**Product**
A six-axis arc welding robot arm on its own pedestal, delivered with wire feeder and torch.

**Who needs it**
- Builders of welding cells, who fit it beside their own fixtures, fence and control cabinet.
- In today's cells the torch cable catches on clamps and wears out early. It must stay close to the arm and out of the fixture.

**Performance**
- 6 kg (60 N) at the tool flange
- 1.5 m reach from the turning axis to the wrist centre
- Three main axes at 120°/s or more, three wrist axes at 280°/s or more
- Travel at least: base ±150°, forearm roll ±135°, wrist tilt ±120°, flange ±180°
- Wire tip within ±0.5 mm of the seam

**Fit**
- Shoulder axis 1.0 to 1.3 m above the floor
- Pedestal plate within 650 × 650 mm, on M16 floor anchors
- Robot without pedestal and welding gear: 200 kg at most. An exchanged robot returns to the same place.
- Tool flange to ISO 9409-1-63-4-M6
- Torch cable 30 mm across
- Feeder of 5 kg, about 200 × 220 × 190 mm, on four M6 at 140 × 130 mm
- 230 V motor power, 24 V and a serial link come from the builder's cabinet

**Safety and surroundings**
- IP40, among spatter and grinding dust
- Every axis holds when power fails. A trapped person can be freed without running the drives.
- If control fails, no axis may tear its cables.

**Making**
- 1,000 a year
- We are a machine works. This volume carries no permanent metal moulds or press tools, and assembly is by hand.

**Design reasoning**

**Where the torch cable goes**

The cable decides the layout. Slung outside the arm, it swings out when the forearm rolls, and that is what catches on clamps. So I lead it through the two axes that roll: through the forearm's root on axis 4, and through the tool flange on axis 6. A 30 mm cable gets a shaft with a bore of 60, which leaves room for the wrist's wires round it. The narrowest place at the flange is 35.

The feeder sits behind the elbow, in line with that shaft, so the cable enters straight. On the pedestal it would need a long cable bending at every main axis. Axis 4 therefore lies 200 above axis 3, clear of the elbow motor. The reach is 160 forward to axis 2, a 590 lower arm and √(723² + 200²) = 750 to the wrist centre: 1,500 mm.

A forked wrist would enclose the cable. I carry the wrist from one side, and the cable runs in the open beside the forearm's beam. The price is a beam that is twisted as well as bent. It is a cast channel, closed to a box by its side cover with fifteen M5 screws and two 4 mm dowels.

**What the arm has to hold**

Axis 2 is worst with the arm stretched level. The payload gives 60 N × 1.54 m = 92 N m. Estimated masses of 22 kg for the lower arm, 14 for the elbow, 8 for the forearm, 3 for the wrist and 5 for the feeder bring the total to about 400 N m. A 1.5 kW motor of 4.8 N m through 141 to 1 makes 677 N m before losses, and I rate it at 530. A balancing spring would allow a smaller motor, but adds weight and a wearing part, so there is none.

| Axis | Ratio | Rated / peak, N m | Static need, N m | Speed, °/s |
|---|---|---|---|---|
| 1 | 130 | 490 / 1,400 | none | 144 |
| 2 | 141 | 530 / 1,500 | 400 | 140 |
| 3 | 126 | 240 / 610 | 130 | 153 |
| 4 | 70 | 38 / 110 | 16 | 320 |
| 5 | 75 | 24 / 56 | 15 | 320 |
| 6 | 35 | 10 / 20 | by tool | 460 |

On axis 5 the payload takes 60 N × 0.2 m = 12 N m and the wrist about 3. That allows a centre of mass some 150 mm ahead of the flange. On axis 6 it may lie 10 / 60 = 0.17 m off the axis. Not both at once, though: 60 × √(0.35² + 0.17²) + 3 = 26 N m would overload axis 5.

Axes 1 to 3 use bought cycloidal reducers with their own main bearings. Twelve M10 screws on a 110 circle hold the lower arm. At 45 kN each and a friction of 0.12 they carry 12 × 45 × 0.12 × 0.055 = 3.6 kN m, against a peak of 1.5.

**Keeping the centres free**

A motor in line with axis 1 would block the harness. It stands to one side instead, and 22 teeth drive 78 on a hollow reducer. A steel tube with a bore of 42 takes the harness up the middle. This mesh lies before the reducer, so its 0.16 of backlash shrinks to 0.16 / 78 / 36.75 = 0.00006 rad at the joint.

Axis 4 has its motor under the hollow shaft, with a 20 to 1 planetary head and 24 teeth driving 84. Here the backlash reaches the torch directly. The head has an eccentric pilot, turned at assembly until the mesh has 0.02. One preloaded crossed roller bearing, 90 × 115, carries the forearm.

Motors 5 and 6 could sit at the wrist, but would load every axis behind them and crowd the cable. I put them in the forearm's root and run two 9 mm toothed belts under the side cover. Belt 5 drives a hollow strain wave reducer. Belt 6 drives a shaft passing through that reducer to a mitre pair, a long pinion and the hollow flange gear. This last mesh needs 0.07 of backlash to allow for runout, which costs 0.07 / 33.2 rad = 0.12° at the flange. That is the price of an open centre, and whether the seam allows it is still open.

**Materials and castings**

With permanent moulds ruled out, the housings are sand castings, milled where they mate. That asks for 1.5° of draft, mostly 2 mm or more of stock on milled faces, and openings for the cores. Base and frame are cast iron, stiff and at the foot of the arm. The lower arm is ductile iron because it takes the shoulder screws and two stop posts. From the elbow outward everything large is A356 aluminium, since its weight hangs on a long lever.

The gears and shafts we make are 42CrMo4. Pinions are hardened on their teeth. The thin wheels are hobbed from tempered steel and not quenched afterwards, so they do not warp. Brackets and plates are laser-cut and bent, which needs no press tool. One mould is left: axis 4's face seal is moulded to order, so a stock size must be found or the buyer asked to allow it.

The pedestal is a 355.6 × 8 pipe between two flame-cut plates. Its top is faced after welding, because welding pulls the plate out of flat. Two 12 mm dowels put an exchanged robot back in place.

**Turning without tearing wires**

In the base, 1,060 mm of harness lies in a spiral. A crank under the tube winds and unwinds it, so the wires mostly bend instead of twisting. At axis 4 the wires lie loose round an acetal tube that keeps the torch cable off them. Outside the castings the harness runs in conduit.

Axes 1 to 5 end on polyurethane sleeves over steel posts. Axis 6 has no stop. No harness crosses it, and the torch mount's swivel takes the turn. Each motor has a spring-applied brake. Six guarded buttons on the connector box, with caps 8 mm below their rims, free one axis each.

**Building and servicing**

The base goes on a stand that is open below. Reducer 1 and the frame follow, then motors 1 and 2, the connector box with its two circuit boards, and the lower arm. The elbow is built on the bench and screwed on, and the main harness is closed into its clips and split gland. Forearm, wrist, belts and covers come next. In the cell the robot is lowered onto its pedestal and dressed with feeder, hoses and torch. Slots in the motor plates tension the belts under the side cover. The gear rooms of axes 1 to 4 and 6 have grease ports, and gauge holes across each joint mark its zero.

**Against the brief**

- Payload 6 kg: met on static torque, by estimated link masses, within the centre-of-mass limits above.
- Reach: met, 1,500 mm.
- Speed: met at the motors' rated speeds. Those of motors 1 to 3 are about 3,000 rpm (1,500 W / 4.8 N m = 313 rad/s), which gives the main axes 127°/s or more. Whether they reach the table's 140 to 153°/s under load is to be tested. At 3,000 rpm axes 4 and 5 would reach only 257 and 240°/s, and axis 5 needs 280 / 6 × 75 = 3,500 rpm. So motors 4 to 6 are types rated for 4,000 rpm at the same torque. That gives axes 4 and 5 343 and 320°/s, and takes 2 A a motor where 3,000 rpm would take 1.5.
- Travel: met by the joints and their stops, at ±170°, ±155°, ±135° and ±200°. Whether the torch cable and the outer hoses follow to both ends is to be tested.
- Seam within ±0.5 mm: to be tested. At the wire tip the meshes of axes 1, 4 and 6 add up to about 0.6 mm of play in all. The bought reducers' lost motion and the arm's wind-up come on top, with 0.4 of the 1 mm band left for them. Both must be worked out before release. If they need more, axis 6's last mesh, the largest share, must be made truer, to run with less backlash. This is the target I trust least.
- Shoulder height: met, 1,153 mm.
- Pedestal plate: met, 560 × 580 mm.
- Robot mass: about 170 kg by estimate, to be weighed.
- Return to place, anchors, flange, cable and feeder: met by the dowels, six M16 anchors, the standard flange, a passage of 32 mm or more and the feeder's screw pattern.
- Supply: met at the motors' rated currents, with one socket for the motors and brakes, and one for the measurement board's 24 V and the link. Axes 1 and 2 peak at 7.5 A × 1,400 / 490 = 21 A through 10 A contacts. The connector's maker must confirm that peak, or those six phases get three contacts each, which takes 12 of the 14 free ones.
- IP40: to be tested, above all at the slit grommets.
- Holding and freeing: brakes on all six axes, their holding torque to be tested. Motor 2 needs at least 400 / 141 = 2.8 N m, motor 3 130 / 126 = 1.0. The buttons draw on the cabinet's 24 V, and with that gone alone they would free nothing. So each robot is to ship with a 24 V battery pack of 1.2 Ah and its charger, to hang by the cell's door; neither is in the model yet. Its plug fits the motor socket and feeds only the buttons: with the main switch off, the cabinet's plug is pulled and the pack's put in. The largest brake draws 24 V / 48 Ω = 0.5 A, so a full pack holds it open for over an hour. With no balancing spring, an opened brake on axis 2 or 3 lets the arm sink, so the arm must be propped or slung before that button is pressed. The pack must be kept charged. Freeing isn't shown yet: lifting the stretched arm takes 400 / 1.54 = 260 N at the flange, plus the force to drive the reducers backwards, which must be worked out.
- Torch cable close to the arm: as laid, its bow stands about 105 mm off axis 4 (86 to its centre, 19 for its sleeve). How far it swings over the full wrist tilt is to be tested. The thin air hoses and their conduit still loop outside the arm, up to 300 mm off axis 4, where they can catch on clamps. They must be led closer.
- No torn cables: stops on five axes and nothing to wind on the sixth. Stops at full speed, and the life of the wires and torch cable that twist at axis 4, are to be tested, once each stop's energy has been set against what its sleeve and post can take.

One more hazard is open: below the lower arm the welding supply hose hangs free with a loop on the floor, so the cell builder must be asked to keep that floor clear. People can trip over the loop, so the installation plan, still to be drawn, must show the area it can sweep, to be marked on the floor and kept free of walkways. The plan is to have the hose strapped to the floor where the loop begins, 440 mm behind axis 1 and 330 to its right. From there 2.6 m run free to the first clip on the lower arm, which never comes lower than 0.98 m. At most 2.6 − 0.98 = 1.62 m can then lie on the floor, and the plan must mark a circle of 1.7 m radius round the strap. If the test of the outer hoses asks for a longer one, the circle grows by as much.

design.py (build123d, millimetres) builds the pieces and their assembly, and ends with product, the parts list, where each made piece names the folder of its shop programs. Its other words: bodies: what moves as one, the first standing still; joins: how the copies of a body hold; joints: a tree, each at 0 in the pose drawn; couples: gears, screws, belts and cables; cables: drawn only; order: each copy with the way it comes from, and how far; show: about six seconds of the product at work; stands: false if it is held, hung or bolted down; mounted: what a wall, door or bench holds; in_place: wound, tied or threaded where it sits; yearly: how many are made in a year; spec: the ratings, loads, sizes and flows of such a product; drives: what moves each axis; tools: tool points with their payload; unit: two parts of one bought reducer or screw; harnesses: wires and cables with their ends, holds and runs, cut to length. Part 1 of 4:

FILE: design.py
"""Six-axis hollow-arm arc welding robot on its pedestal, with wire feeder and torch."""

import math
from bisect import bisect
from functools import cache
from itertools import accumulate
from typing import NamedTuple

from build123d import *


# ---------------------------------------------------------------- Skeleton
PEDESTAL_H = 700
SHOULDER_X, SHOULDER_Z = 160, 453  # axis 2 from the middle of the foot
ARM_L = 590  # axis 2 to axis 3
ELBOW_Z = 200  # axis 3 to axis 4
FOREARM_L = 723  # axis 3 to the wrist centre, along axis 4
WRIST_L = 200  # wrist centre to the flange
POSE = (-34, 32, 0.5, 17, 63, -19.5)  # from the lower arm upright and the forearm level
RANGES = ((-170, 170), (-90, 150), (-100, 80), (-155, 155), (-135, 135), (-200, 200))

# Each link's frame: x forward, y to the left. Castings are drawn in the frame of their link.
FLOOR = Location()
BASE = Pos(0, 0, PEDESTAL_H)
FRAME = BASE * Rot(0, 0, POSE[0])
ARM = FRAME * Pos(SHOULDER_X, 0, SHOULDER_Z) * Rot(0, POSE[1], 0)
ELBOW = ARM * Pos(0, 0, ARM_L) * Rot(0, POSE[2], 0)
FOREARM = ELBOW * Pos(0, 0, ELBOW_Z) * Rot(POSE[3], 0, 0)
WRIST = FOREARM * Pos(FOREARM_L, 0, 0) * Rot(0, POSE[4], 0)
FLANGE = WRIST * Rot(POSE[5], 0, 0)

DRAFT = math.tan(math.radians(1.5))
STOCK = 3  # left on cast faces that are machined
WAYS = {"+X": (1, 0, 0), "-X": (-1, 0, 0), "+Y": (0, 1, 0), "-Y": (0, -1, 0), "+Z": (0, 0, 1), "-Z": (0, 0, -1)}


def facing(way, x=0, y=0, z=0):
    """The plane through a point that looks that way. On "-Y" its axes are x and z, on "+X" y and z."""
    return Plane((x, y, z), WAYS["+Y" if "X" in way else "+X"], WAYS[way])


def radial(axis, r, angle, height):
    """The plane that looks outward from the normal of another, at that radius, angle and height."""
    return Plane(axis.from_local_coords((*polar(r, angle), height)), axis.z_dir, axis.from_local_coords(polar(1, angle)) - axis.origin)


def corners(u0, u1, v0, v1, r):
    """A rounded rectangle, as the circles (u, v, r) of its corners."""
    return [(u1 - r, v0 + r, r), (u1 - r, v1 - r, r), (u0 + r, v1 - r, r), (u0 + r, v0 + r, r)]


def polar(r, angle):
    return r * math.cos(math.radians(angle)), r * math.sin(math.radians(angle))


def ring(d, count, start=0):
    return [polar(d / 2, start + k * 360 / count) for k in range(count)]


def grid(us, vs):
    return [(u, v) for u in us for v in vs]


# ---------------------------------------------------------------- Kinds of feature
PITCH = {3: 0.5, 4: 0.7, 5: 0.8, 6: 1, 8: 1.25, 10: 1.5, 12: 1.75, 16: 2, 32: 1.5}
TAP_DRILL = {3: 2.5, 4: 3.3, 5: 4.2, 6: 5, 8: 6.8, 10: 8.5, 12: 10.2, 16: 14, 32: 30.5}
REAMER_GAP = 0.6  # a blind hole is drilled so much deeper than it is reamed
CLEARANCE = {3: 3.4, 4: 4.5, 5: 5.5, 6: 6.6, 8: 9, 10: 11, 12: 13.5, 16: 18}
COUNTERBORE = {3: 6.5, 4: 8, 5: 10, 6: 12.5, 8: 18, 10: 18, 12: 22, 16: 33}


class Flat(NamedTuple):
    """A milled face: all that stands above the plane inside an outline. rim: metal stands only so far in from it."""
    face: Plane
    circles: list
    stock: float = 6
    rim: float = 0


class Bore(NamedTuple):
    """A round seat sunk into the plane. cored: the diameter that is open before; lead: its chamfer; island: a boss left standing in it."""
    face: Plane
    d: float
    depth: float
    cored: float = 0
    lead: float = 0.8
    island: float = 0


class BackFace(Bore):
    """A seat that is cut from behind, through its own bore."""


class Drilled(NamedTuple):
    """A hole sunk into the plane: "blind", "through", "flat" bottomed, "coned" by the drill's point, "reamed", or "bored" to a flat shoulder. thread: how deep it is tapped."""
    face: Plane
    d: float
    depth: float
    kind: str = "blind"
    thread: float = 0


class Keyseat(NamedTuple):
    """A slot with round ends, sunk into the plane along its y."""
    face: Plane
    length: float
    width: float
    depth: float

    def circles(self):
        return [(0, way * (self.length - self.width) / 2, self.width / 2) for way in (1, -1)]


class Screws(NamedTuple):
    """A screwed joint in a link's frame. face: where the two pieces meet, looking toward the heads; grip: what lies under the heads."""
    link: Location
    face: Plane
    spots: list
    d: int
    length: int
    grip: float
    standard: str = "ISO4762"

    def planes(self, height=0.0):
        return [Plane(self.face.from_local_coords((u, v, height)), self.face.x_dir, self.face.z_dir) for u, v in self.spots]

    def on(self, face):
        """The same joint in a piece's own frame."""
        return self._replace(face=face)

    def tapped(self, through=0):
        deep = math.ceil(self.length - self.grip + 2 * PITCH[self.d])
        sizes = (through, "through", through) if through else (math.ceil(deep + 2.5 * PITCH[self.d]), "blind", deep)
        return [Drilled(p, self.d, *sizes) for p in self.planes()]

    def clear(self, from_joint=False):
        planes = [Plane(p.origin, p.x_dir, -p.z_dir) for p in self.planes()] if from_joint else self.planes(self.grip)
        return [Drilled(p, CLEARANCE[self.d], self.grip, "through") for p in planes]

    def sunk(self, depth, washer=0, d=0):
        return [Drilled(p, d or COUNTERBORE[self.d], depth, "flat") for p in self.planes(self.grip - washer + depth)]


class Round(NamedTuple):
    """A turned piece along z from start: its steps (diameter, to) outside and inside, and the chamfer on their edges."""
    start: float
    outside: list
    inside: list = []
    edge: float = 0.5

    def contour(self, inside=False):
        """Points (radius, z) along the outside or the bore."""
        steps, sign = (self.inside, -1) if inside else (self.outside, 1)
        points, z = [], self.start
        for k, (d, to) in enumerate(steps):
            drops = [sign * (d - steps[i][0]) / 2 if 0 <= i < len(steps) else self.edge for i in (k - 1, k + 1)]
            a, b = (max(min(drop, self.edge), 0) for drop in drops)
            points += [(d / 2 - sign * a, z), (d / 2, z + a), (d / 2, to - b), (d / 2 - sign * b, to)]
            z = to
        return list(dict.fromkeys((round(r, 4), round(z, 4)) for r, z in points))


class Teeth(NamedTuple):
    module: float
    count: int
    start: float
    to: float
    backlash: float = 0.01  # this gear's half of the mesh's


class Leg(NamedTuple):
    """A flange bent up from a sheet's edge, which lies at out along the heading. span: along the edge; holes: (along, height, d)."""
    heading: int
    out: float
    span: tuple
    height: float
    holes: list = []


class Sheet(NamedTuple):
    """A piece of sheet on z = 0: thickness, outline, holes (u, v, d), windows, legs and the inner radius of their bends in thicknesses."""
    t: float
    circles: list
    holes: list = []
    windows: list = []
    legs: list = []
    bend: float = 1


class Motor(NamedTuple):
    """A servo motor: its shaft points along +z from the front face at z = 0, and its sockets look along -x."""
    name: str
    grams: int
    side: int
    length: int
    shaft: int
    reach: int
    shoulder: int = 0
    pilot: int = 0


class Reducer(NamedTuple):
    """A reducer with its own main bearing: the flange seats on z = 0, the output looks along +z."""
    name: str
    grams: int
    od: int
    flange: int
    nose: int
    spigot: int
    back: int
    out_d: int
    out_z: int
    in_d: int
    bore: int = 0


def hub_thread(d, inner, outer, z, way="+Y"):
    """The radial thread of a set screw, through a hub from its outer to its inner radius."""
    return Drilled(facing(way, z=z).offset(outer), d, outer - inner + 1, "through", outer - inner + 1)


def round_spots(spots, d):
    return [(u, v, d) for u, v in spots]


def slot(u, v, d, travel):
    return [(u + travel / 2, v, d / 2), (u - travel / 2, v, d / 2)]


# ---------------------------------------------------------------- Outer sizes
UPRIGHT = Plane((0, 0, 0), (0, 0, 1), (0, 1, 0))  # rows along z: (z, x0, x1, y0, y1, fullness, y of the parting)

# Pedestal
FLOOR_W, FLOOR_T = 560, 20
COLUMN_D, COLUMN_WALL = 355.6, 8
TOP_W, TOP_T, TOP_STOCK, VENT_D = 370, 23, 2, 200  # the stock is milled off after welding
BASE_DOWELS = (-162, 162)  # their y; they put an exchanged robot back in the same place

# Base
FOOT_W, FOOT_T, FOOT_R = 352, 30, 26
RELIEF_W, RELIEF_H, RELIEF_DEPTH = 214, 8, 6  # under the foot's edges, between its corner pads
DRUM_D, DRUM_H, DRUM_BORE = 308, 184, 288
NECK_X, NECK_W, NECK_H = -200, 264, 137
STOP_R, STOP_Z, STOP_D, STOP_SEAT_Z = 178, 146, 16, 193
STOP_PIN = Round(STOP_Z, [(STOP_D, STOP_SEAT_Z + 45)], edge=1.2)  # of axis 1: it is tough, bends at 16 kN before its seat can crack, and is then renewed

# End stops of axes 1 to 5: a polyurethane sleeve on a steel post, met just past each end of the range
DAMPER_D, DAMPER_H, POST_D, POST_DEPTH, OVERRUN = 36, 26, 20, 30, 1.5
DAMPER_POST = Round(-POST_DEPTH, [(POST_D, DAMPER_H)], edge=1)
PIN_PRESS = 0.03
DAMPER4_R, DAMPER4_D, DAMPER4_H, POST4_D, POST4_DEPTH = 52, 28, 13, 10, 22  # in the gear room, where the wheel keeps the sleeve on its post
PIN4_D, PIN4_L, PIN4_DEPTH = 8, 20, 12  # stands in the wheel, and passes over the gearhead's flange
DAMPER5_R, DAMPER5_Y, DAMPER5_BOSS, DAMPER5_FLOOR = 72, 61, 32, 3  # on the forearm behind the torch cable, where the wrist housing meets it

# Connector box
BOX_X, BOX_W, BOX_Z0, BOX_Z1 = -378, 280, 10, 148
BOX_LID = [(-208, -134, 8), (-208, 134, 8), (-376, 132, 10), (-250, 0, 146), (-376, -132, 10)]
BOX_LID_H, GASKET_T = 13, 1
REBATE_X, REBATE_Y, REBATE_H = -302, 128, 16  # along the lower edges, from the rear
REBATE_WALL, BOSS_WEB = 6, 12  # the wall steps in behind each rebate, and a web joins it to the board plate's boss

# Frame
DECK_Z0, DECK_Z1, MOTOR1_Z = 188, 258, 263
DECK_FOOT = [(0, 0, 156), (-100, 4, 66), (-48, -100, 52), (52, -96, 50)]  # its outline at the seam, and at the top
DECK_TOP = [(0, 0, 157), (-114, 4, 72), (-52, -132, 54), (58, -136, 50)]
HUB_R = 108
COLUMN_ROWS = [(192, 73, 193, -69, 54, 3.5, 0), (230, 48, 220, -90, 68, 4, 0), (265, 42, 243, -86, 64, 4, 0), (312, 46, 268, -70, 48, 6, 0), (350, 50, 271, -64, 43, 8, 0), (420, 52, 270, -63, 42, 9, 0),
               (SHOULDER_Z + HUB_R, SHOULDER_X - HUB_R, SHOULDER_X + HUB_R, -63, 42, 9, 0)]
REDUCER2_Y, MOTOR2_Y = -66, 46
WINDOW_Y, WINDOW_Z = (-50, 12), (323, 410)
DAMPER2_R, DAMPER3_R, LUG_D, LUG_Y = 114, 95, 30, -96

# Lower arm
ARM_Y, ARM_MID = -100, -127  # inner face and parting
ARM_HUB_R, ARM_HEAD_R = 88, 67
ARM_SLOT, ARM_SLOT_Y = slot(0, ARM_L - 62, 12, 44), -132  # in the outer face, under the head; its floor
ARM_ROWS = [(-ARM_HUB_R, -ARM_HUB_R, ARM_HUB_R, -140, -102, 9, ARM_MID), (20, -87, 87, -142, -102, 9, ARM_MID), (60, -83, 83, -155, -102, 9, ARM_MID), (230, -66, 66, -156, -102, 9, ARM_MID),
            (400, -55, 55, -156, -102, 9, ARM_MID), (480, -56, 56, -154, -102, 9, ARM_MID), (545, -64, 64, -148, -102, 9, ARM_MID), (ARM_L + ARM_HEAD_R, -ARM_HEAD_R, ARM_HEAD_R, -147, -102, 9, ARM_MID)]

# Elbow housing
REDUCER3_Y, MOTOR3_Y, ELBOW_RIM_Y = -72, -10, 63
ELBOW_SIDE = [(0, 0, 80), (141, 52, 16), (141, 146, 16), (-2, 136, 26), (-58, 92, -20)]
ELBOW_RIM = [(0, 0, 77), (118, -79, -60), (184, -1, 18), (184, 54, 18), (172, 92, -10), (142, 116, 18), (116, 141, 18), (-1, 134, 25), (-58, 92, -23)]
ELBOW_MOUTH = [*ELBOW_RIM[:2], (128, -1, 18), *ELBOW_RIM[5:]]  # what the cover closes: the nose has a roof of its own for the gland
ELBOW_HOOD = [(0, 0, 62), (88, -38, 34)]  # over motor 3 and its plugs
ELBOW_DRUM_R, ELBOW_DRUM_X, CAP_X, CAP_END = 81, 138, 205, 238
MOTOR4_Z, LOBE_R, BULGE = 119, 53, (36, 17, 56)  # the bulge: y, z and radius from axis 4

# Forearm
ROOT_X, NOSE_X, SPLIT_Y, DISC_R = 246, 375, 110, 52
FOREARM_SIDE = [(256, -51, 10), (672, -85, -40), (FOREARM_L, 0, DISC_R), (672, 85, -40), (256, 51, 10)]  # x and z of the side cover's face
forearm_half = lambda x: 61 - (x - 256) * 16 / 414  # its half height
ROOT_ROWS = [(ROOT_X - 2.5, -59, 50, 1.5), (NOSE_X + 4, -52, 45, -1.5)]  # x, the inner side's y, its corner radius, and the end's draft
BEAM_ROWS = [(NOSE_X, 0, 7), (400, 22, 7), (425, 39, 7), (450, 50, 8), (480, 57, 9), (515, 61.5, 10), (550, 65, 10), (585, 68.3, 10), (620, 71.2, 10), (655, 74, 10), (690, 76.5, 10)]
REDUCER5_Y, FOREARM_LEDGE, FOREARM_FLOOR = 82, 8.5, 91
# The side cover closes the beam to a box. Its screws stand closer along the beam, and two dowels take the shear where that is shallowest
along_rim = lambda xs, inset: [(x, side * round(forearm_half(x) - inset, 1)) for x in xs for side in (-1, 1)]
COVER_SCREWS = [*along_rim((270, *range(382, 600, 50)), 5), *((FOREARM_L + u, v) for u, v in ring(2 * DISC_R - 10, 4, -90)[:3])]
COVER_DOWELS, COVER_DOWEL_D, COVER_DOWEL_L, COVER_DOWEL_SEAT = along_rim((650,), FOREARM_LEDGE / 2), 4, 12, 7

# Wrist housing
WRIST_Y0, WRIST_Y1, WRIST_HUB_R = 22, 80, 50
HEAD_X0, HEAD_X1, HEAD_FACE, HEAD_R = 120, 165, 168, 52  # the flange bearing sits at HEAD_X1, and centres its ring on the head
WRIST_ROWS = [(20, 24, 70, -38, 38, 5, 0), (60, 23, 68, -30, 30, 4, 0), (100, 22, 62, -28, 28, 3.5, 0), (135, 20, 58, -31, 31, 3, 0), (160, 20, 56, -29, 29, 2.5, 0)]

# Feeder, as y and z in the elbow's frame
FEEDER_X0, FEEDER_X1, FEEDER_Z = -284, -82, 132
FEEDER_SECTION = [(138, FEEDER_Z + 20, 20), (90, 205, 70), (100, 298, 20), (0, 298, 20), (10, 205, 70), (-38, FEEDER_Z + 20, 20)]
COOLANT_PORTS = ((122, 205), (112, 170))

# Torch, along axis 6 from the flange
TORCH_MOUNT_H, TORCH_BODY_H, NECK_STRAIGHT, NECK_R, NECK_ANGLE, NECK_END, NOZZLE_L = 34, 110, 150, 80, 45, 70, 75

# ---------------------------------------------------------------- Drives
MAIN_MOTOR = Motor("AC servo motor 1.5 kW, 4.8 N m, 230 V, with 24 V brake and resolver", 6200, 110, 160, 19, 48, 19, 95)
ELBOW_MOTOR = Motor("AC servo motor 750 W, 2.4 N m, 230 V, with 24 V brake and resolver", 2900, 80, 120, 14, 30, 8, 70)
ROLL_MOTOR = Motor("AC servo motor 270 W, 0.64 N m at 4000 rpm, 230 V, with 24 V brake, resolver and planetary gearbox 20 to 1, 1 arcmin, on an eccentric pilot", 1700, 48, 95, 8, 16)
WRIST_MOTOR = Motor("AC servo motor 200 W, 0.48 N m at 4000 rpm, 230 V, with 24 V brake, resolver and bevel gearbox 2 to 1, 6 arcmin", 950, 40, 95, 8, 14)
REDUCER1 = Reducer("hollow cycloidal reducer 36.75 to 1, 980 N m, with main bearings", 18000, 250, 20, 200, 200, 20, 176, 54, 96, 68)
REDUCER2 = Reducer("cycloidal reducer 141 to 1, 600 N m, with main bearings and input gear", 9000, 186, 14, 150, 150, 36, 136, 37, 18)
REDUCER3 = Reducer("cycloidal reducer 126 to 1, 245 N m, with main bearings and input gear", 4000, 150, 10, 124, 116, 26, 104, 31, 14)
REDUCER5 = Reducer("flat hollow strain wave reducer, size 20, 50 to 1, 25 N m, with crossed roller bearing, its input shaft in two ball bearings", 780, 90, 13, 84, 50, 7, 70, 20, 20, 11)
CASE_BEARING, CASE_BEARING_Z, OUTPUT_BEARING, OUTPUT_BEARING_Z = (20, 32, 7), -6, (30, 42, 7), 10  # these two, one on each side of the cam, take the pull of the axis 5 belt
SEAT, WIDE_SEAT = 0.04, 0.16  # play of a spigot in its seat, and of one over 150 across
JOURNAL = {"k5": 0.005, "m5": 0.01, "g6": -0.01}  # over the bore of a small bearing, whose ring is pressed on or floats
GLUE_GAP = 0.02  # of a seat that holds its ring by retaining compound; no bearing is pressed on both rings
CLAMP_GAP = 0.2  # left open so that screws clamp a crossed roller bearing's ring, which may be 0.1 under its width

# Axis 1
CARRIER_Z = DECK_Z0 - REDUCER1.out_z
CENTRE_TEETH, PINION1_TEETH = Teeth(2, 78, -3, 15, 0.08), Teeth(2, 22, 29, 49, 0.08)
CENTRE_GEAR = Round(-3, [(160, 15)], [(REDUCER1.in_d, 0), (68, 9), (132, 15)], 0.6)
CENTRE_Z = 218
PINION1 = Round(MAIN_MOTOR.shoulder, [(34, 29), (48, 49)], [(MAIN_MOTOR.shaft + 0.02, 49)])
PINION1_THREAD = hub_thread(5, MAIN_MOTOR.shaft / 2, 17, 24)
MOTOR1_X = -CENTRE_TEETH.module * (CENTRE_TEETH.count + PINION1_TEETH.count) / 2
CABLE_TUBE = Round(98, [(60, 234), (64, 238), (60.06, 257)], [(42, 257)], 1)
TUBE_BORE, TUBE_TOP = CABLE_TUBE.inside[0]
CRANK_T, CRANK_R, CRANK_L, CRANK_DROP = 2, 31, 44, 30  # the bracket under the tube that leads the harness round with the frame, and the screw of its clip
CRANK_TOP = facing("-Z", z=CABLE_TUBE.start).rotated((0, 0, 180))
GALLERY_Z = CARRIER_Z - 2  # under the reducer, on the way to the grease outlet

# Axis 4, along the forearm's x
WHEEL4_TEETH, PINION4_TEETH = Teeth(1.5, 84, 186, 202), Teeth(1.5, 24, 184, 203)
BEARING4, BEARING4_X, BORE4 = (90, 115, 13), 212, 60  # a preloaded crossed roller bearing; the shaft's bore
BEARING4_END = BEARING4_X + BEARING4[2]
REAR_SEAL, REAR_SEAL_X, FRONT_SEAL = (70, 85, 8), 163, (100, 115, 8)
SHOULDER_GAP = 0.3  # the forearm seats on the hollow shaft's end alone, where its screws are, and stands so far off the shoulder
HOLLOW_SHAFT = Round(160, [(REAR_SEAL[0], 202), (71.98, BEARING4_X + CLAMP_GAP), (BEARING4[0] + 0.01, BEARING4_END), (FRONT_SEAL[0], ROOT_X - SHOULDER_GAP), (89.97, ROOT_X + 3)], [(BORE4, ROOT_X + 3)], 0.8)
WHEEL4 = Round(186, [(129, 202), (99, BEARING4_X)], [(90, 202), (72, BEARING4_X)])
CLAMP_RING = Round(BEARING4_X - 5, [(132, BEARING4_X)], [(106, BEARING4_X)])
PINION4 = Round(184, [(39, 203)], [(13.98, 203)])
GEARHEAD_X, GEARHEAD_L, GEARHEAD_FLAT = 172, 50, 36  # the flat on its flange lets the rear seal pass at every setting
ECCENTRIC, SETTING = 0.5, 10  # the gearhead's pilot lies beside its shaft: turning it so many degrees either way in its slots sets the backlash by 0.06
GUIDE_TUBE, GUIDE_TUBE_X, GROMMET_HOLE = (32, 35), (93, NOSE_X + 8), 44  # keeps the torch cable apart from the wrist's wires
CAP_DOWELS = (-74, 74)  # their y; they centre the drum cap and its bearing

# Axes 5 and 6
BELT_PITCH, BELT_W, PULLEY_W = 3, 9, 12
BELT5, BELT6 = (40, 30, 248), (20, 72, 260)  # teeth of the motor's pulley, of the driven pulley and of the belt
BELT5_Y, BELT6_Y, MOTOR_PLATE_Y, MOTOR_PLATE_T, WRIST_MOTOR_Z = 101, 114, 88, 4, 22


def belt_span(belt):
    """The centre distance at which a belt is taut."""
    small, large, teeth = belt
    free = (teeth - (small + large) / 2) * BELT_PITCH
    return (free + math.sqrt(free**2 - 8 * ((large - small) * BELT_PITCH / math.tau) ** 2)) / 4


DRIVE5, DRIVE6 = (facing("+Y", FOREARM_L - math.sqrt(belt_span(belt) ** 2 - z**2), MOTOR_PLATE_Y, z) for belt, z in ((BELT5, WRIST_MOTOR_Z), (BELT6, -WRIST_MOTOR_Z)))
FLANGE_TEETH, PINION6_TEETH = Teeth(0.8, 83, 153, 163, 0.03), Teeth(0.8, 17, 147, 164, 0.04)  # their backlash leaves 0.09 for runout and for the play of their seats
SHAFT6_Y = FLANGE_TEETH.module * (FLANGE_TEETH.count + PINION6_TEETH.count) / 2
MITRE_MODULE, MITRE_TEETH, MITRE_BACKLASH, MITRE_BACK = 1.5, 20, 0.015, 22  # the hub's back from the point where the axes cross
OUTPUT5_Y = REDUCER5_Y - REDUCER5.out_z
SPACER_L, BEARING_FLANGE = 12, 1.1  # the spacer is chosen to set the mitres' backlash, and leads their thrust through a flanged bearing into the housing
COVER_BEARING, COVER_BEARING_Y = (8, 16, 5), 122  # carries the cross shaft beyond its pulley
COVER_SEAT = facing("-Y", FOREARM_L, COVER_BEARING_Y, 0)
BUSH_BORE, BUSH_CONE, BUSH_WEB, BUSH_FLANGE, BUSH_GAP = 10, (16, 17.4), 7, 30, 0.5  # slit taper bush: its screws draw it into the web of the axis 6 pulley, and so shut it on the shaft
# While the cover is off, the belt draws the cross shaft's middle 0.15 over, against the reducer's bore; the chamfer of its end then finds the bearing
CROSS_SHAFT = Round(50.5, [(8 + JOURNAL["k5"], 68), (REDUCER5.bore - 0.3, BELT6_Y - PULLEY_W / 2), (BUSH_BORE + JOURNAL["g6"], COVER_BEARING_Y - 0.5), (8 + JOURNAL["g6"], COVER_BEARING_Y + COVER_BEARING[2])], edge=0.4)
PINION_SHAFT = Round(10.5, [(8 + JOURNAL["g6"], 44), (9.6, 142), (10 + JOURNAL["m5"], 147), (15.2, 164)], edge=0.3)
MITRE_KEY_Z, KEY_TOP = 17, 4.8
KEYSEATS = [Keyseat(facing("+X", 4, 0, z), 8, 2, 1.2) for z in (SHAFT6_Y + MITRE_KEY_Z, MITRE_KEY_Z)]  # DIN 6885 A 2 x 2 x 8, in the cross shaft and in the pinion shaft
BUSH_KEYSEAT = Keyseat(facing("+X", BUSH_BORE / 2, 0, BELT6_Y), 10, 3, 1.8)  # DIN 6885 A 3 x 3 x 10
MITRE_THREAD = hub_thread(3, KEY_TOP, 9, 19, "+X")
WAVE_FLAT = 9.5  # of the two flats on the wave generator's hollow shaft, from its axis
FLANGE_GEAR = Round(142, [(38, 153), (68, 163), (56, HEAD_X1), (37.99, HEAD_X1 + 2)], [(35, HEAD_X1 + 2)], 0.3)  # its sleeve shuts the teeth off from the torch cable
TOOL_CIRCLE, TOOL_RECESS = 63, 40  # ISO 9409-1-63-4-M6
TOOL_PIN, TOOL_PIN_LAND = 6, 1  # the torch mount's pin is a diamond pin: its spigot centres it, and the pin's two lands only clock it
TOOL_FLANGE = Round(HEAD_X1 + CLAMP_GAP, [(50.01, 178), (56, 190), (80, WRIST_L)], [(38, HEAD_X1 + 2.5), (36, WRIST_L - 6), (TOOL_RECESS, WRIST_L)], 0.4)
BEARING_RING = Round(HEAD_FACE + CLAMP_GAP, [(2 * HEAD_R, 174), (98, 188)], [(80, 178), (70, 180), (72, 188)])  # bears on the split outer ring alone; sealant fills the gap
GUIDE_RING = Round(NOSE_X - 8, [(77.8, NOSE_X), (98, NOSE_X + 5)], [(GROMMET_HOLE, NOSE_X + 5)], 1)
GUIDE_FLAT = 40  # toward the beam

# ---------------------------------------------------------------- Screwed joints
# Screws of links and drives are class 12.9. Their thread locker, and the sealant on the flat joints of the grease rooms, are left off
BOARD_PLATE_Z, STANDOFF_H, BOARD_T = 24, 8, 1.6
SMB_AT, SMB_SIZE = (-290, 62), (120, 84)  # serial measurement board
BRAKE_AT, BRAKE_SIZE = (-262, -68), (64, 56)
BRAKE_OHMS = (48, 48, 68, 96, 96, 96)  # of the six brake coils
BATTERY_AT = (-330, -66)
board_holes = lambda size: grid((4.5 - size[0] / 2, size[0] / 2 - 4.5), (4.5 - size[1] / 2, size[1] / 2 - 4.5))
PANEL = facing("-X", BOX_X, 0, 80)
POWER_U, SIGNAL_U, PANEL_T = -42, 78, 4
BUTTONS = grid((20, 47), (-26, 0, 26))  # one for each brake
BRACKET_Y, BRACKET_X, BRACKET_T = -158, 57, 5
VALVE_Y, VALVE_H = BRACKET_Y - BRACKET_T, 40
VALVE_INLET, VALVE_OUTLET = facing("+Z", -30, VALVE_Y - 22, 440), Plane((-5, VALVE_Y - 22, 452), (0, 1, 0), (2, 0, 5)).offset(14)
FEEDER_PAD_X, SHELF_T, SHELF_BEND = -36, 6, 2
CLIP_TAB = 2

ANCHORS = grid((-230, 230), (-250, 0, 250))
JACKING_HOLES = grid((-230, 230), (-120, 120)) + grid((-130, 130), (-250, 250))
SCREWS = {
    "Base bolt": Screws(BASE, Plane.XY, grid((-150, 150), (-150, 150)), 16, 60, 17),
    "Carrier screw": Screws(BASE, facing("-Z", z=CARRIER_Z), ring(140, 8, 22.5), 12, 40, 22),
    "Box screw": Screws(BASE, facing("-X", NECK_X, 0, 80), grid((-83, 83), (-28, 28)), 8, 25, 10),
    "Lid screw": Screws(BASE, facing("+Z", z=BOX_Z1), grid((-369, -209), (-130, 130)), 5, 16, 8),
    "Panel screw": Screws(BASE, PANEL, grid((-104, 0, 104), (-48, 48)), 5, 12, GASKET_T + PANEL_T),
    "Socket screw": Screws(BASE, PANEL.offset(GASKET_T + PANEL_T), grid((POWER_U - 41.5, POWER_U + 41.5), (-16, 16)), 4, 8, 4),  # heavy-duty housing, size 10B
    "Board plate screw": Screws(BASE, facing("+Z", z=BOARD_PLATE_Z), grid((-340, -240), (-112, 112)), 5, 8, 2),
    "Board screw": Screws(BASE, facing("+Z", z=BOARD_PLATE_Z + STANDOFF_H), [(x + u, y + v) for (x, y), size in ((SMB_AT, SMB_SIZE), (BRAKE_AT, BRAKE_SIZE)) for u, v in board_holes(size)], 3, 8, BOARD_T),
    "Battery screw": Screws(BASE, facing("+Z", z=BOARD_PLATE_Z + 2), [(BATTERY_AT[0], BATTERY_AT[1] + v) for v in (-34, 34)], 4, 8, 3),
    "Base clip screw": Screws(BASE, facing("+Z", z=BOARD_PLATE_Z + 2), [(-236, -23)], 6, 8, CLIP_TAB),
    "Earth screw": Screws(BASE, facing("+Z", z=BOARD_PLATE_Z + 6), [(-340, -3)], 5, 8, 0),
    "Reducer 1 screw": Screws(FRAME, facing("-Z", z=DECK_Z0), ring(232, 12, 15), 8, 35, REDUCER1.flange),
    "Centre gear screw": Screws(FRAME, facing("+Z", z=CENTRE_Z), ring(82, 6), 5, 16, 9),
    "Motor 1 screw": Screws(FRAME, facing("+Z", MOTOR1_X, 0, MOTOR1_Z), ring(130, 4, 45), 8, 25, 12),
    "Reducer 2 screw": Screws(FRAME, facing("-Y", SHOULDER_X, REDUCER2_Y, SHOULDER_Z), ring(168, 12, 15), 8, 30, REDUCER2.flange),
    "Motor 2 screw": Screws(FRAME, facing("+Y", SHOULDER_X, MOTOR2_Y, SHOULDER_Z), ring(130, 4, 45), 8, 25, 12),
    "Frame clip screw": Screws(FRAME, facing("+Y", 23, 12, 370), [(0, 0)], 6, 12, CLIP_TAB),
    "Crank screw": Screws(FRAME, CRANK_TOP, ring(52, 3, 120), 4, 8, CRANK_T, "ISO7380"),
    "Crank clip screw": Screws(FRAME, radial(CRANK_TOP, CRANK_L + 2 * CRANK_T, 0, CRANK_DROP), [(0, 0)], 6, 8, CLIP_TAB),
    "Shoulder screw": Screws(ARM, facing("-Y", 0, REDUCER2_Y - REDUCER2.out_z, 0), ring(110, 12, 15), 10, 40, 24),
    "Elbow screw": Screws(ARM, facing("-Y", 0, REDUCER3_Y - REDUCER3.out_z, ARM_L), ring(82, 12, 15), 8, 40, 28),
    "Arm clip screw": Screws(ARM, facing("+Y", -4, ARM_Y, 262), [(0, 0)], 6, 10, CLIP_TAB),
    "Hose bracket screw": Screws(ARM, facing("-Y", 0, BRACKET_Y, 0), grid((34,), (250, 320, 390)), 6, 14, BRACKET_T),
    "Hose tab screw": Screws(ARM, facing("+X", BRACKET_X, ARM_MID, 411), [(0, 0)], 6, 14, BRACKET_T, "ISO7380"),
    "Valve screw": Screws(ARM, facing("-Y", 0, VALVE_Y, 0), grid((-55,), (235, 395)), 5, 10, 5),
    "Hose clip screw": Screws(ARM, facing("-Y", 0, VALVE_Y - VALVE_H, 0), grid((-2,), (225, 385)), 6, 12, CLIP_TAB),
    "Reducer 3 screw": Screws(ELBOW, facing("-Y", 0, REDUCER3_Y, 0), ring(137, 12, 15), 6, 25, REDUCER3.flange),
    "Motor 3 screw": Screws(ELBOW, facing("+Y", 0, MOTOR3_Y, 0), ring(90, 4, 45), 5, 20, 9),
    "Motor 4 screw": Screws(ELBOW, facing("+X", GEARHEAD_X, ECCENTRIC, MOTOR4_Z), ring(69, 4, 180)[:3], 4, 14, 5),
    "Drum cap screw": Screws(ELBOW, facing("+X", CAP_X, 0, ELBOW_Z), [*(polar(74, a) for a in (-25, 30, 90, 150, 205)), *((u, MOTOR4_Z - ELBOW_Z - 30) for u in (-35, 35))], 5, 20, 10),
    "Elbow cover screw": Screws(ELBOW, facing("+Y", 0, ELBOW_RIM_Y, 0), [(-67, -20), (-25, 65), (41.5, 56), (133, 10.5), (146.5, -62), (124, -149), (-12, -148), (60, -152)], 6, 16, 6),
    "Feeder bracket screw": Screws(ELBOW, facing("-X", FEEDER_PAD_X, 0, 92), grid((-32, 0, 32), (0,)), 8, 20, SHELF_T),
    "Feeder screw": Screws(ELBOW, facing("-Z", z=FEEDER_Z), grid((-255, -115), (-115, 15)), 6, 20, SHELF_T),
    "Elbow tie screw": Screws(ELBOW, facing("+Y", 100, MOTOR3_Y, 66), [(0, 0)], 5, 10, 2),
    "Package clip screw": Screws(ELBOW, facing("+Z", 15, -42, 160), [(0, 0)], 6, 12, CLIP_TAB),
    "Air clip screw": Screws(ELBOW, facing("+X", 201, 0, 14), [(0, 0)], 6, 12, CLIP_TAB),
    "Clamp ring screw": Screws(ELBOW, facing("-X", BEARING4_X, 0, ELBOW_Z), ring(124, 8, 22.5), 4, 14, 5),
    "Wheel screw": Screws(FOREARM, facing("-X", BEARING4_X), ring(81, 12, 15), 4, 18, 10),
    "Forearm screw": Screws(FOREARM, facing("+X", ROOT_X + 3), ring(69, 12, 15), 5, 20, 10),
    "Guide ring screw": Screws(FOREARM, facing("+X", NOSE_X), ring(90, 4)[1:], 4, 12, 5, "ISO7380"),
    "Reducer 5 screw": Screws(FOREARM, facing("+Y", FOREARM_L, REDUCER5_Y, 0), ring(78, 8, 22.5), 4, 14, 7),
    "Motor plate screw": Screws(FOREARM, facing("+Y", 0, MOTOR_PLATE_Y, 0), grid((445, 463), (-WRIST_MOTOR_Z, WRIST_MOTOR_Z)), 5, 12, MOTOR_PLATE_T, "ISO7380"),
    "Motor 5 screw": Screws(FOREARM, DRIVE5, grid((-15, 15), (-15, 15)), 3, 10, MOTOR_PLATE_T, "ISO7380"),
    "Motor 6 screw": Screws(FOREARM, DRIVE6, grid((-15, 15), (-15, 15)), 3, 10, MOTOR_PLATE_T, "ISO7380"),
    "Forearm tie screw": Screws(FOREARM, facing("+Y", 268, MOTOR_PLATE_Y, -30), [(0, 0)], 5, 10, 2),
    "Side cover screw": Screws(FOREARM, facing("+Y", 0, SPLIT_Y, 0), COVER_SCREWS, 5, 16, 7),
    "Cover clip screw": Screws(FOREARM, facing("+Y", 374, SPLIT_Y + 16, 10), [(0, 0)], 5, 12, CLIP_TAB),
    "Wrist clip screw": Screws(WRIST, radial(facing("+X"), HEAD_R, 120, 158), [(0, 0)], 5, 10, CLIP_TAB),
    "Wrist screw": Screws(WRIST, facing("-Y", 0, OUTPUT5_Y, 0), ring(56, 8, 22.5), 4, 14, 8),
    "Bush screw": Screws(WRIST, facing("+Y", 0, BELT6_Y - PULLEY_W / 2 + BUSH_WEB, 0), ring(24, 4, 45), 3, 8, 3),
    "Wrist cover screw": Screws(WRIST, facing("-Y", 0, WRIST_Y0, 0), ring(80, 4, 45), 3, 8, 2, "ISO7380"),
    "Bearing ring screw": Screws(WRIST, facing("+X", HEAD_FACE), ring(89, 6, 30), 4, 30, 20),
    "Flange gear screw": Screws(FLANGE, facing("-X", HEAD_X1), ring(44, 6), 3, 16, 12),
    "Torch screw": Screws(FLANGE, facing("+X", WRIST_L), ring(TOOL_CIRCLE, 4, 45), 6, 16, 8),
}
GLAND_AT = facing("+Y", 171, ELBOW_RIM_Y, 18)  # where the harness enters the elbow housing, beside the cover
SHOULDER = facing("-Y", SHOULDER_X, 0, SHOULDER_Z)
PLUGS = {  # grease plugs, M10, with the depth of their holes; each gear room has an inlet and an outlet
    "base": [(facing("+Y", 0, DRUM_D / 2, 124), 84)],
    "frame": [(facing("+Z", 0, 62, 255), 19), *((radial(SHOULDER, HUB_R - 2, a, 18), 22) for a in (45, 120)), (facing("+Y", SHOULDER_X, MOTOR2_Y - 1, SHOULDER_Z - 70), 27)],
    "elbow": [(facing("-X", -78, -30, 0), 48), (facing("-Z", 0, -30, -78), 48), (facing("+Z", 180, 0, ELBOW_Z + ELBOW_DRUM_R - 2), 16)],
    "cap": [(p, 12) for p in SCREWS["Motor 4 screw"].planes(CAP_X + 11 - GEARHEAD_X)],  # through these the gearhead is locked once its backlash is set; the lowest drains
}
DAMPER4_SEAT, PIN4_SEAT, DAMPER5_SEAT = facing("+X", GEARHEAD_X, DAMPER4_R, ELBOW_Z), facing("-Z", -DAMPER4_R, 0, WHEEL4.start), facing("-Y", FOREARM_L - DAMPER5_R, DAMPER5_Y)
DAMPERS = {"base": [facing("+Z", -STOP_R, 0, STOP_Z - 3)], "arm": [facing("+Y", 0, ARM_Y, z) for z in (DAMPER2_R, ARM_L - DAMPER3_R)], "forearm": [DAMPER5_SEAT]}
CAPS = ((185, 47), (335, 62), (435, 47))  # sealing caps in the lower arm's core holes: z and diameter

# ---------------------------------------------------------------- Sheet and plate
FLOOR_PLATE = Sheet(FLOOR_T, corners(-FLOOR_W / 2, FLOOR_W / 2, -FLOOR_W / 2 - 10, FLOOR_W / 2 + 10, 12), [(0, 0, VENT_D)])
TOP_PLATE = Sheet(TOP_T + TOP_STOCK, corners(-TOP_W / 2, TOP_W / 2, -TOP_W / 2, TOP_W / 2, 20))  # closed: its milled face is the floor of the harness's room
BOX_ROOM = [(-217, -114, 6), (-217, 114, 6), (-229, 126, 6), (-349, 126, 6), (-361, 114, 6), (-361, -114, 6), (-349, -126, 6), (-229, -126, 6)]
BOX_GASKET = Sheet(GASKET_T, corners(BOX_X, NECK_X, -139, 139, 8), round_spots(SCREWS["Lid screw"].spots, 5.5), [corners(-367, -211, -131, 131, 22)])
CONNECTOR_PLATE = Sheet(PANEL_T, corners(-114, 114, -57, 57, 8), [*round_spots(SCREWS["Panel screw"].spots, 5.5), *round_spots(BUTTONS, 16.2), (SIGNAL_U, 0, 16.2)], [corners(POWER_U - 33, POWER_U + 33, -17.5, 17.5, 2)])
PANEL_GASKET = Sheet(GASKET_T, CONNECTOR_PLATE.circles, round_spots(SCREWS["Panel screw"].spots, 5.5), [corners(-95, 95, -40, 40, 8)])
BOARD_PLATE = Sheet(2, corners(-356, -222, -120, 120, 12), round_spots(SCREWS["Board plate screw"].spots, 5.5) + round_spots(SCREWS["Earth screw"].spots, 20))
CLINCH = {4: (5.4, 7.9, 2), 6: (8.75, 11, 4)}  # self-clinching nuts: hole, diameter and height
HOSE_BRACKET = Sheet(BRACKET_T, corners(-68, BRACKET_X - BRACKET_T, -440, -195, 6), [(x, -z, 6.6) for x, z in SCREWS["Hose bracket screw"].spots],
                     legs=[Leg(0, BRACKET_X - BRACKET_T, (-432, -390), 60, [(-411, ARM_MID - VALVE_Y, 7)])])
SHELF_X = FEEDER_PAD_X - (1 + SHELF_BEND) * SHELF_T
FEEDER_BRACKET = Sheet(SHELF_T, corners(-280, SHELF_X, -140, 48, 4), round_spots(SCREWS["Feeder screw"].spots, 6.6), [corners(-230, -140, -100, 0, 20)],
                       [Leg(0, SHELF_X, (-46, 44), 53, [(u, FEEDER_Z - 92, 9) for u in (-32, 0, 32)]), Leg(90, 48, (100, 272), 38), Leg(270, 140, (-272, -62), 38)], SHELF_BEND)
ELBOW_LID = [(u, -v, r) for u, v, r in reversed(ELBOW_MOUTH)]  # seen from the left
ELBOW_LEDGE = 13
ELBOW_GASKET = Sheet(GASKET_T, [(u, v, r - 2) for u, v, r in ELBOW_LID], round_spots(SCREWS["Elbow cover screw"].spots, 6.6), [[(u, v, r - ELBOW_LEDGE) for u, v, r in ELBOW_LID]])
MOTOR_PLATE = Sheet(MOTOR_PLATE_T, corners(-20, 70, -20.5, 20.5, 4), [(0, 0, 20.3), *round_spots(SCREWS["Motor 5 screw"].spots, 3.4)], [slot(u, 0, 5.5, 6) for u in (41, 59)])  # the slots tension the belt
TIE_BRACKET = Sheet(2, corners(-8, 17, -8, 8, 2), [(0, 0, 5.5)], legs=[Leg(0, 17, (-6, 6), 34, [(0, 20, 6)])])
HARNESS_CRANK = Sheet(CRANK_T, [(0, 0, CRANK_R), (CRANK_L - 3, -10, 3), (CRANK_L - 3, 10, 3)], [(0, 0, TUBE_BORE), *round_spots(SCREWS["Crank screw"].spots, 4.5)],
                      legs=[Leg(0, CRANK_L, (-10, 10), CRANK_DROP + 26, [(0, CRANK_DROP, CLINCH[6][0])])])
WRIST_COVER = Sheet(2, [(0, 0, 45), (22, 0, 26)], round_spots(SCREWS["Wrist cover screw"].spots, 3.4))

# ---------------------------------------------------------------- Shaping
def outline(circles, inset=0.0):
    """A face drawn like a belt round circles (u, v, r), anticlockwise; a negative radius is a hollow corner."""
    circles = [(u, v, r - inset) for u, v, r in circles]
    pairs = list(zip(circles, circles[1:] + circles[:1]))
    out = [math.atan2(b[1] - a[1], b[0] - a[0]) - math.acos((a[2] - b[2]) / math.dist(a[:2], b[:2])) for a, b in pairs]
    on = lambda c, t: (c[0] + c[2] * math.cos(t), c[1] + c[2] * math.sin(t))
    edges = []
    for k, (a, b) in enumerate(pairs):
        turn = (out[k] - out[k - 1]) % math.copysign(math.tau, a[2])
        edges += [Edge.make_three_point_arc(on(a, out[k - 1]), on(a, out[k - 1] + turn / 2), on(a, out[k])), Edge.make_line(on(a, out[k]), on(b, out[k]))]
    return Face(Wire(edges))


def prism(plane, circles, low, high, inset=0.0, edge=0):
    """The outline between two heights above the plane, without draft; edge rounds both ends."""
    solid = Solid.extrude(Pos(0, 0, low) * outline(circles, inset), (0, 0, high - low))
    return plane * (solid.fillet(edge, solid.edges().filter_by(Plane.XY)) if edge else solid)


def slab(plane, circles, low, high, edges=(0, 0)):
    """The outline drafted away from the parting plane, between two heights, with its lower and upper edge rounded."""
    levels = [low, 0, high] if low < 0 < high else [low, high]
    nearest = min(abs(z) for z in levels)
    solid = Solid.make_loft([Pos(0, 0, z) * outline(circles, (abs(z) - nearest) * DRAFT).outer_wire() for z in levels], ruled=True)
    for end, r in zip((0, -1), edges):
        if r:
            solid = solid.fillet(r, solid.edges().group_by(Axis.Z)[end])
    return plane * solid


def turned(plane, profile):
    """A body of revolution about the plane's normal, from points (radius, height) or (radius, height, fillet)."""
    face = Face(Wire.make_polygon([p[:2] for p in profile]))
    for r, h, *blend in profile:
        if blend:
            face = face.fillet_2d(blend[0], [face.vertices().sort_by_distance((r, h))[0]])
    return plane * Solid.revolve(Plane.XZ * face, 360, Axis.Z)


def boss(plane, d, height, edge=2):
    """A round drafted boss that stands on the plane, d across at its top."""
    return turned(plane, [(0, 0), (d / 2 + height * DRAFT, 0), (d / 2, height, edge), (0, height)])


def rod(plane, d, low, high):
    return Solid.make_cylinder(d / 2, high - low, plane.offset(low))


def section(x, y0, y1, z0, z1, n, mid, slope):
    """The outline across X at x: y0 to y1 wide at height mid, z0 to z1 high. n (above, below): 2 an ellipse, 6 nearly square. Both halves lean in from mid by slope."""
    y, half, edges = (y0 + y1) / 2, (y1 - y0) / 2, []
    for high, power in zip((z1 - mid, z0 - mid), n):
        lean = min(slope * abs(high), 0.6 * half)
        turns = [k * math.pi / 400 for k in range(401)]
        rise = [abs(math.sin(t)) ** (2 / power) if 0 < k < 400 else 0 for k, t in enumerate(turns)]
        fine = [Vector(x, y + (half - lean * r) * math.copysign(abs(math.cos(t)) ** (2 / power), math.cos(t)), mid + high * r) for t, r in zip(turns, rise)]
        run = [0, *accumulate((b - a).length for a, b in zip(fine, fine[1:]))]
        spots = [(bisect(run, s := run[-1] * k / 12) - 1, s) for k in range(1, 12)]
        points = [fine[0], *(fine[i] + (fine[i + 1] - fine[i]) * ((s - run[i]) / (run[i + 1] - run[i])) for i, s in spots), fine[-1]]
        ways = [Vector(0, -lean, way * high).normalized() * (run[-1] / 12) for way in (1, -1)]
        edges.append(Edge.make_spline(points, ways, parameters=list(range(13)), scale=False))
    return Wire(edges)


def rounded(row, depth):
    """Rows that close an end as a barrel about z."""
    x, y0, y1, z0, z1, n, mid = row
    y, rows = (y0 + y1) / 2, []
    for f in (0.12, 0.2, 0.3, 0.4, 0.5, 0.6, 0.7, 0.8, 0.87, 0.93, 0.97, 0.99, 1):
        fz = 1 - (1 - f) ** 4 * 0.3
        rows.append((x + depth * (1 - math.sqrt(1 - f * f)), y + (y0 - y) * f, y + (y1 - y) * f, mid + (z0 - mid) * fz, mid + (z1 - mid) * fz, n, mid))
    return rows


def even(rows):
    """Rows at even steps, on curves that pass through the given ones and never overshoot them."""
    flat = [(*r[:5], *(r[5] if isinstance(r[5], tuple) else (r[5], r[5])), r[6]) for r in rows]
    steps = [math.hypot(b[0] - a[0], max(abs(v - u) for u, v in zip(a[1:5], b[1:5]))) for a, b in zip(flat, flat[1:])]
    rates = [[(v - u) / h for u, v in zip(a, b)] for a, b, h in zip(flat, flat[1:], steps)]
    slopes = [rates[0], *([2 * p * q / (p + q) if p * q > 0 else 0 for p, q in zip(a, b)] for a, b in zip(rates, rates[1:])), rates[-1]]
    out, count = [], min(max(round(sum(steps) / 15), 12), 40)
    for i in range(count):
        s, k = i * sum(steps) / (count - 1), 0
        while k < len(steps) - 1 and s > steps[k]:
            s, k = s - steps[k], k + 1
        t, h = s / steps[k], steps[k]
        r = [(1 + 2 * t) * (1 - t) ** 2 * a + t * (1 - t) ** 2 * h * p + t * t * (3 - 2 * t) * b + t * t * (t - 1) * h * q for a, b, p, q in zip(flat[k], flat[k + 1], slopes[k], slopes[k + 1])]
        out.append((*r[:5], (r[5], r[6]), r[7]))
    return out


def body(rows, at=Plane.XY, start=0, end=0, draft=DRAFT):
    """A smooth solid along the plane's X through rows (x, y0, y1, z0, z1, n, mid); start and end are the radii of barrels that close it."""
    rows = even([*(rounded(rows[0], start) if start else rows[:1]), *rows[1:-1], *(rounded(rows[-1], -end)[::-1] if end else rows[-1:])])
    near = [(rows[max(k - 1, 0)], rows[min(k + 1, len(rows) - 1)]) for k in range(len(rows))]
    steep = [min(math.hypot(1, max(abs(b[1] - a[1]), abs(b[2] - a[2])) / (b[0] - a[0])), 4) for a, b in near]
    return Solid.make_loft([at * section(*r, draft * s) for r, s in zip(rows, steep)])


def blend(solid, other, r):
    """Two bodies run into one, with a fillet where they meet."""
    both = solid.fuse(other).solid()
    old = [e.center() for s in (solid, other) for e in s.edges()]
    seam = [e for e in both.edges() if all((e.center() - c).length > 1e-4 for c in old) and all(s.shell().distance_to(e @ 0.5) < 1e-3 for s in (solid, other))]
    return both.fillet(r, seam)


# ---------------------------------------------------------------- Skins: each casting's outside, with its machining stock
COVER_STOCK = 2
LID_PARTING, HOOD_PARTING, SIDE_PARTING = facing("+Z", z=BOX_Z1 + GASKET_T - COVER_STOCK), facing("+Y", y=ELBOW_RIM_Y + GASKET_T - COVER_STOCK), facing("+Y", y=SPLIT_Y - COVER_STOCK)


@cache
def base_skin():
    under = Plane.XY.offset(-STOCK)
    with BuildPart() as skin:
        foot = slab(under, corners(-FOOT_W / 2, FOOT_W / 2, -FOOT_W / 2, FOOT_W / 2, FOOT_R), 0, FOOT_T + STOCK, (0, 4))
        add(blend(foot, boss(under, DRUM_D, DRUM_H + STOCK, 3), 10))
        add(slab(under, corners(NECK_X - 5.5, -60, -NECK_W / 2, NECK_W / 2, 14), 0, NECK_H + STOCK, (0, 6)))
        add(slab(Plane.XY, corners(-198, -140, -21, 21, 12), NECK_H - 8, STOP_Z - 1))  # seat of the damper
    return skin.part


def rebates(wall=0):
    """The two steps in the box's lower edges, grown by the wall behind them."""
    return [slab(Plane.XY, corners(BOX_X - 20, REBATE_X + wall, *sides, 4 + wall), BOX_Z0 - 1, BOX_Z0 + REBATE_H + wall, (0, 3 + wall)) for sides in ((REBATE_Y - wall, BOX_W), (-BOX_W, wall - REBATE_Y))]


@cache
def box_skin():
    with BuildPart() as skin:
        add(slab(Plane.XY.offset(BOX_Z1 + STOCK), corners(BOX_X - 6, NECK_X + 6, -BOX_W / 2, BOX_W / 2, 14), BOX_Z0 - BOX_Z1 - STOCK, 0, (6, 0)))
        add(rebates(), mode=Mode.SUBTRACT)
    return skin.part


@cache
def box_lid_skin():
    return slab(LID_PARTING, BOX_LID, 0, BOX_LID_H + COVER_STOCK, (0, 4))

def lug_spots(r, limits, turn, span):
    """Both ends of the two stop lugs of a joint, anticlockwise, as x and z from its axis. span: their length in degrees."""
    past = round(2 * math.degrees(math.asin((LUG_D + DAMPER_D) / 4 / r)) + OVERRUN)
    return [[polar(r, a) for a in sorted(turn(limit + way * (past + more)) for more in (0, span))] for limit, way in zip(limits, (-1, 1))]


LUGS2, LUGS3 = lug_spots(DAMPER2_R, RANGES[1], lambda a: 90 - a, 16), lug_spots(DAMPER3_R, RANGES[2], lambda a: a - 90, 6)


@cache
def frame_skin():
    roof = Solid.extrude(Face(Wire.make_polygon([(-250, y, z) for y, z in ((-250, DECK_Z0 - 0.5), (0, DECK_Z0 - 5.5), (250, DECK_Z0 - 0.5), (250, DECK_Z1 - 250 * DRAFT), (0, DECK_Z1), (-250, DECK_Z1 - 250 * DRAFT))])), (500, 0, 0))
    deck = (Solid.make_loft([Pos(0, 0, z) * outline(c).outer_wire() for z, c in ((178, DECK_FOOT), (260, DECK_TOP))], ruled=True) & roof).solid()
    deck = deck.fillet(7, [e for e in deck.edges() if e.center().Z > DECK_Z1 - 10 and e.bounding_box().size.Y + abs(e.center().Y) > 0.01])
    with BuildPart() as skin:
        add(deck)
        add(slab(Plane.XZ, corners(-158, -42, 244, MOTOR1_Z + 4.5, 4), -57, 57))  # pad of motor 1
        add(body(COLUMN_ROWS, UPRIGHT, end=HUB_R, draft=2.5 * DRAFT) & slab(Plane.XZ, corners(0, 320, 194, 600, 5), -110, 110))
        add(boss(facing("-Y", SHOULDER_X, 0, SHOULDER_Z), 192, STOCK - REDUCER2_Y))
        add(boss(facing("+Y", SHOULDER_X, 0, SHOULDER_Z), 160, MOTOR2_Y + STOCK))
        for lug in LUGS2:
            add(slab(SHOULDER, round_spots(lug, LUG_D / 2 - LUG_Y * DRAFT), 0, -LUG_Y, (0, 3)))
        add(slab(SHOULDER.rotated((0, -45, 0)), corners(HUB_R - 14, HUB_R + 3, -18, 18, 6), 0, 36, (2, 3)))  # pad of the front grease plug
        add(slab(Plane.XZ, corners(12, 70, 345, 395, 12), -15, 12, (3, 4)))  # fin for the harness clip
    return skin.part


@cache
def lower_arm_skin():
    inner = facing("+Y", 0, ARM_MID, 0)
    with BuildPart() as skin:
        add(body(ARM_ROWS, UPRIGHT, ARM_HUB_R, ARM_HEAD_R, 2.5 * DRAFT))
        add(slab(inner, [(0, 0, 81), (0, -DAMPER2_R, 18)], 0, ARM_Y - ARM_MID + STOCK))
        add(slab(inner, [(0, -ARM_L, 62), (0, DAMPER3_R - ARM_L, 18)], 0, ARM_Y - ARM_MID + STOCK))
        add(slab(facing("-Y", 0, ARM_MID, 0), corners(-24, 45, 226, 414, 12), 0, 34))  # pads of the hose bracket
        add(slab(inner, corners(40, BRACKET_X + STOCK, -428, -394, 4), -13, 13))
        for z, d in (*CAPS, (262, 30)):
            add(boss(facing("+Y", 0, ARM_MID, z), d + 12, ARM_Y - ARM_MID + STOCK))
        add(boss(facing("+Y", y=-160), 125, 31, 4), mode=Mode.SUBTRACT)  # recess of the shoulder screws
    return skin.part


@cache
def elbow_skin():
    axis4 = facing("+X", 0, 0, ELBOW_Z)
    with BuildPart() as skin:
        add(slab(Plane.XZ, ELBOW_SIDE, -54, 60, (6, 6)))
        add(boss(Plane.XZ, 152, STOCK - REDUCER3_Y))
        add(slab(Plane.XZ, ELBOW_RIM, -ELBOW_RIM_Y - STOCK, 22, (0, 6)))
        ends = slab(Plane.XZ, corners(96, CAP_X + 5, 40, 300, 5), -100, 100)
        add(turned(axis4, [(0, 95), (40, 95, 10), (44, ELBOW_DRUM_X, 5), (ELBOW_DRUM_R - 3, ELBOW_DRUM_X + 2, 16), (ELBOW_DRUM_R, 185), (ELBOW_DRUM_R, CAP_END), (0, CAP_END)]) & ends)
        add(turned(facing("+X", 0, BULGE[0], ELBOW_Z + BULGE[1]), [(0, 150), (BULGE[2], 152, 14), (BULGE[2], CAP_END), (0, CAP_END)]) & ends)
        add(turned(facing("+X", 0, 0, MOTOR4_Z), [(0, 145), (LOBE_R + 4, 145), (LOBE_R, CAP_X + 6), (0, CAP_X + 6)]) & ends)
        for lug in LUGS3:
            add(slab(Plane.XZ, [*round_spots(lug, LUG_D / 2 + 3), *((0.7 * x, 0.7 * z, 20) for x, z in lug[::-1])], -8, 62, (3, 0)))
            add(slab(Plane.XZ, round_spots(lug, LUG_D / 2 + 0.5), 50, -LUG_Y, (0, 3)))
        add(slab(Plane.XZ, corners(100, 147, 150, 188, 8), -48, 20, (5, 5)))  # way of the wrist's cables
        add(slab(Plane.XZ, corners(-39, 0, 72, 132, 6), -48, 50, (3, 3)))  # pad of the feeder bracket
    return skin.part


@cache
def elbow_cover_skin():
    return blend(slab(HOOD_PARTING, [(u, v, r - 1.5) for u, v, r in ELBOW_LID], 0, 9, (0, 2)), slab(HOOD_PARTING, ELBOW_HOOD, 0, 58, (0, 10)), 3)


@cache
def drum_cap_skin():
    face = facing("+X", CAP_X - STOCK, 0, ELBOW_Z)
    with BuildPart() as skin:
        add(slab(face, [(0, 0, ELBOW_DRUM_R), (0, MOTOR4_Z - ELBOW_Z, LOBE_R), BULGE], 0, 15, (0, 2)))
        add(turned(face, [(0, 5), (70, 5), (67, CAP_END - CAP_X + 2 * STOCK, 3), (0, CAP_END - CAP_X + 2 * STOCK)]))
        for y, z in ring(132, 6, 0):  # ribs between the screws
            add(slab(face, [(y - z / 5, z + y / 5, 11), (y + z / 5, z - y / 5, 11)], 8, 29, (0, 4)))
    return skin.part


@cache
def forearm_skin():
    def across(x, y, r, lean=0):  # a D-shaped section: its inner side at y, rounded by r, and drafted from the side cover's face
        out, high = SPLIT_Y + 30, forearm_half(x) + 30 * DRAFT
        low = high - (out - y - r) * DRAFT
        return facing("+X", x).rotated((0, 0, lean)) * outline([(out, 12 - high, 12), (out, high - 12, 12), (y + r, low - r, r), (y + r, r - low, r)]).outer_wire()

    root = Solid.make_loft([across(*row) for row in ROOT_ROWS], ruled=True)
    with BuildPart() as skin:
        add(root.fillet(10, root.edges().group_by(Axis.X)[0]))
        add(Solid.make_loft([across(*row) for row in BEAM_ROWS]))
        add(slab(facing("-Y", y=SPLIT_Y + 10), [(FOREARM_L, 0, DISC_R + 10 * DRAFT), (668, 34, 10), (668, -34, 10)], 0, SPLIT_Y + 10 + STOCK - REDUCER5_Y, (0, 2)))
        add(boss(DAMPER5_SEAT.offset(-POST_DEPTH), DAMPER5_BOSS, POST_DEPTH + STOCK))
        split(bisect_by=facing("+Y", 0, SPLIT_Y + STOCK, 0), keep=Keep.BOTTOM)
    return skin.part


@cache
def side_cover_skin():
    with BuildPart() as skin:
        add(slab(SIDE_PARTING, FOREARM_SIDE, 0, 18, (0, 9)))
        add(boss(facing("+Y", FOREARM_L, SPLIT_Y + 2, 0), 94, 20, 6))
        add(slab(SIDE_PARTING, corners(605, 668, -30, 30, 18), 10, 23, (0, 8)))
    return skin.part


@cache
def wrist_skin():
    with BuildPart() as skin:
        hub = turned(facing("+Y"), [(0, WRIST_Y0 - 5), (WRIST_HUB_R - 2, WRIST_Y0 - 5, 6), (WRIST_HUB_R, 60), (WRIST_HUB_R + 1, WRIST_Y1 + 5), (0, WRIST_Y1 + 5)])
        head = turned(facing("+X"), [(0, HEAD_X0 - 2), (43, HEAD_X0 - 2, 11), (HEAD_R, 150, 20), (HEAD_R, HEAD_FACE + 5), (0, HEAD_FACE + 5)])
        add(hub & slab(Plane.XY, corners(-70, 70, WRIST_Y0 - 4, WRIST_Y1 + 4, 5), -60, 60))
        add(body(WRIST_ROWS))
        add(head & slab(Plane.XY, corners(HEAD_X0 - 1.5, HEAD_FACE + 4, -70, 70, 5), -60, 60))
    return skin.part

# ---------------------------------------------------------------- Rooms: what the cores leave hollow
@cache
def base_rooms():
    with BuildPart() as room:
        add(turned(Plane.XY, [(0, -STOCK), (146, -STOCK), (145, 110, 8), (30, 110), (30, 137), (96, 137), (98, 124, 4), (DRUM_BORE / 2 - 1, 124, 6), (DRUM_BORE / 2, DRUM_H), (0, DRUM_H)]))
        add(prism(facing("+X"), corners(-65, 65, 14, 102, 14), NECK_X - 6, -100))
        add(slab(Plane.XY.offset(-STOCK), corners(-172, -60, -120, 120, 14), 0, 112, (0, 5)))
        add(slab(Plane.XY, corners(-12, 12, 85, 155, 4), 118, 135, (0, 3)), mode=Mode.SUBTRACT)  # rib for the grease outlet
    return [room.part]
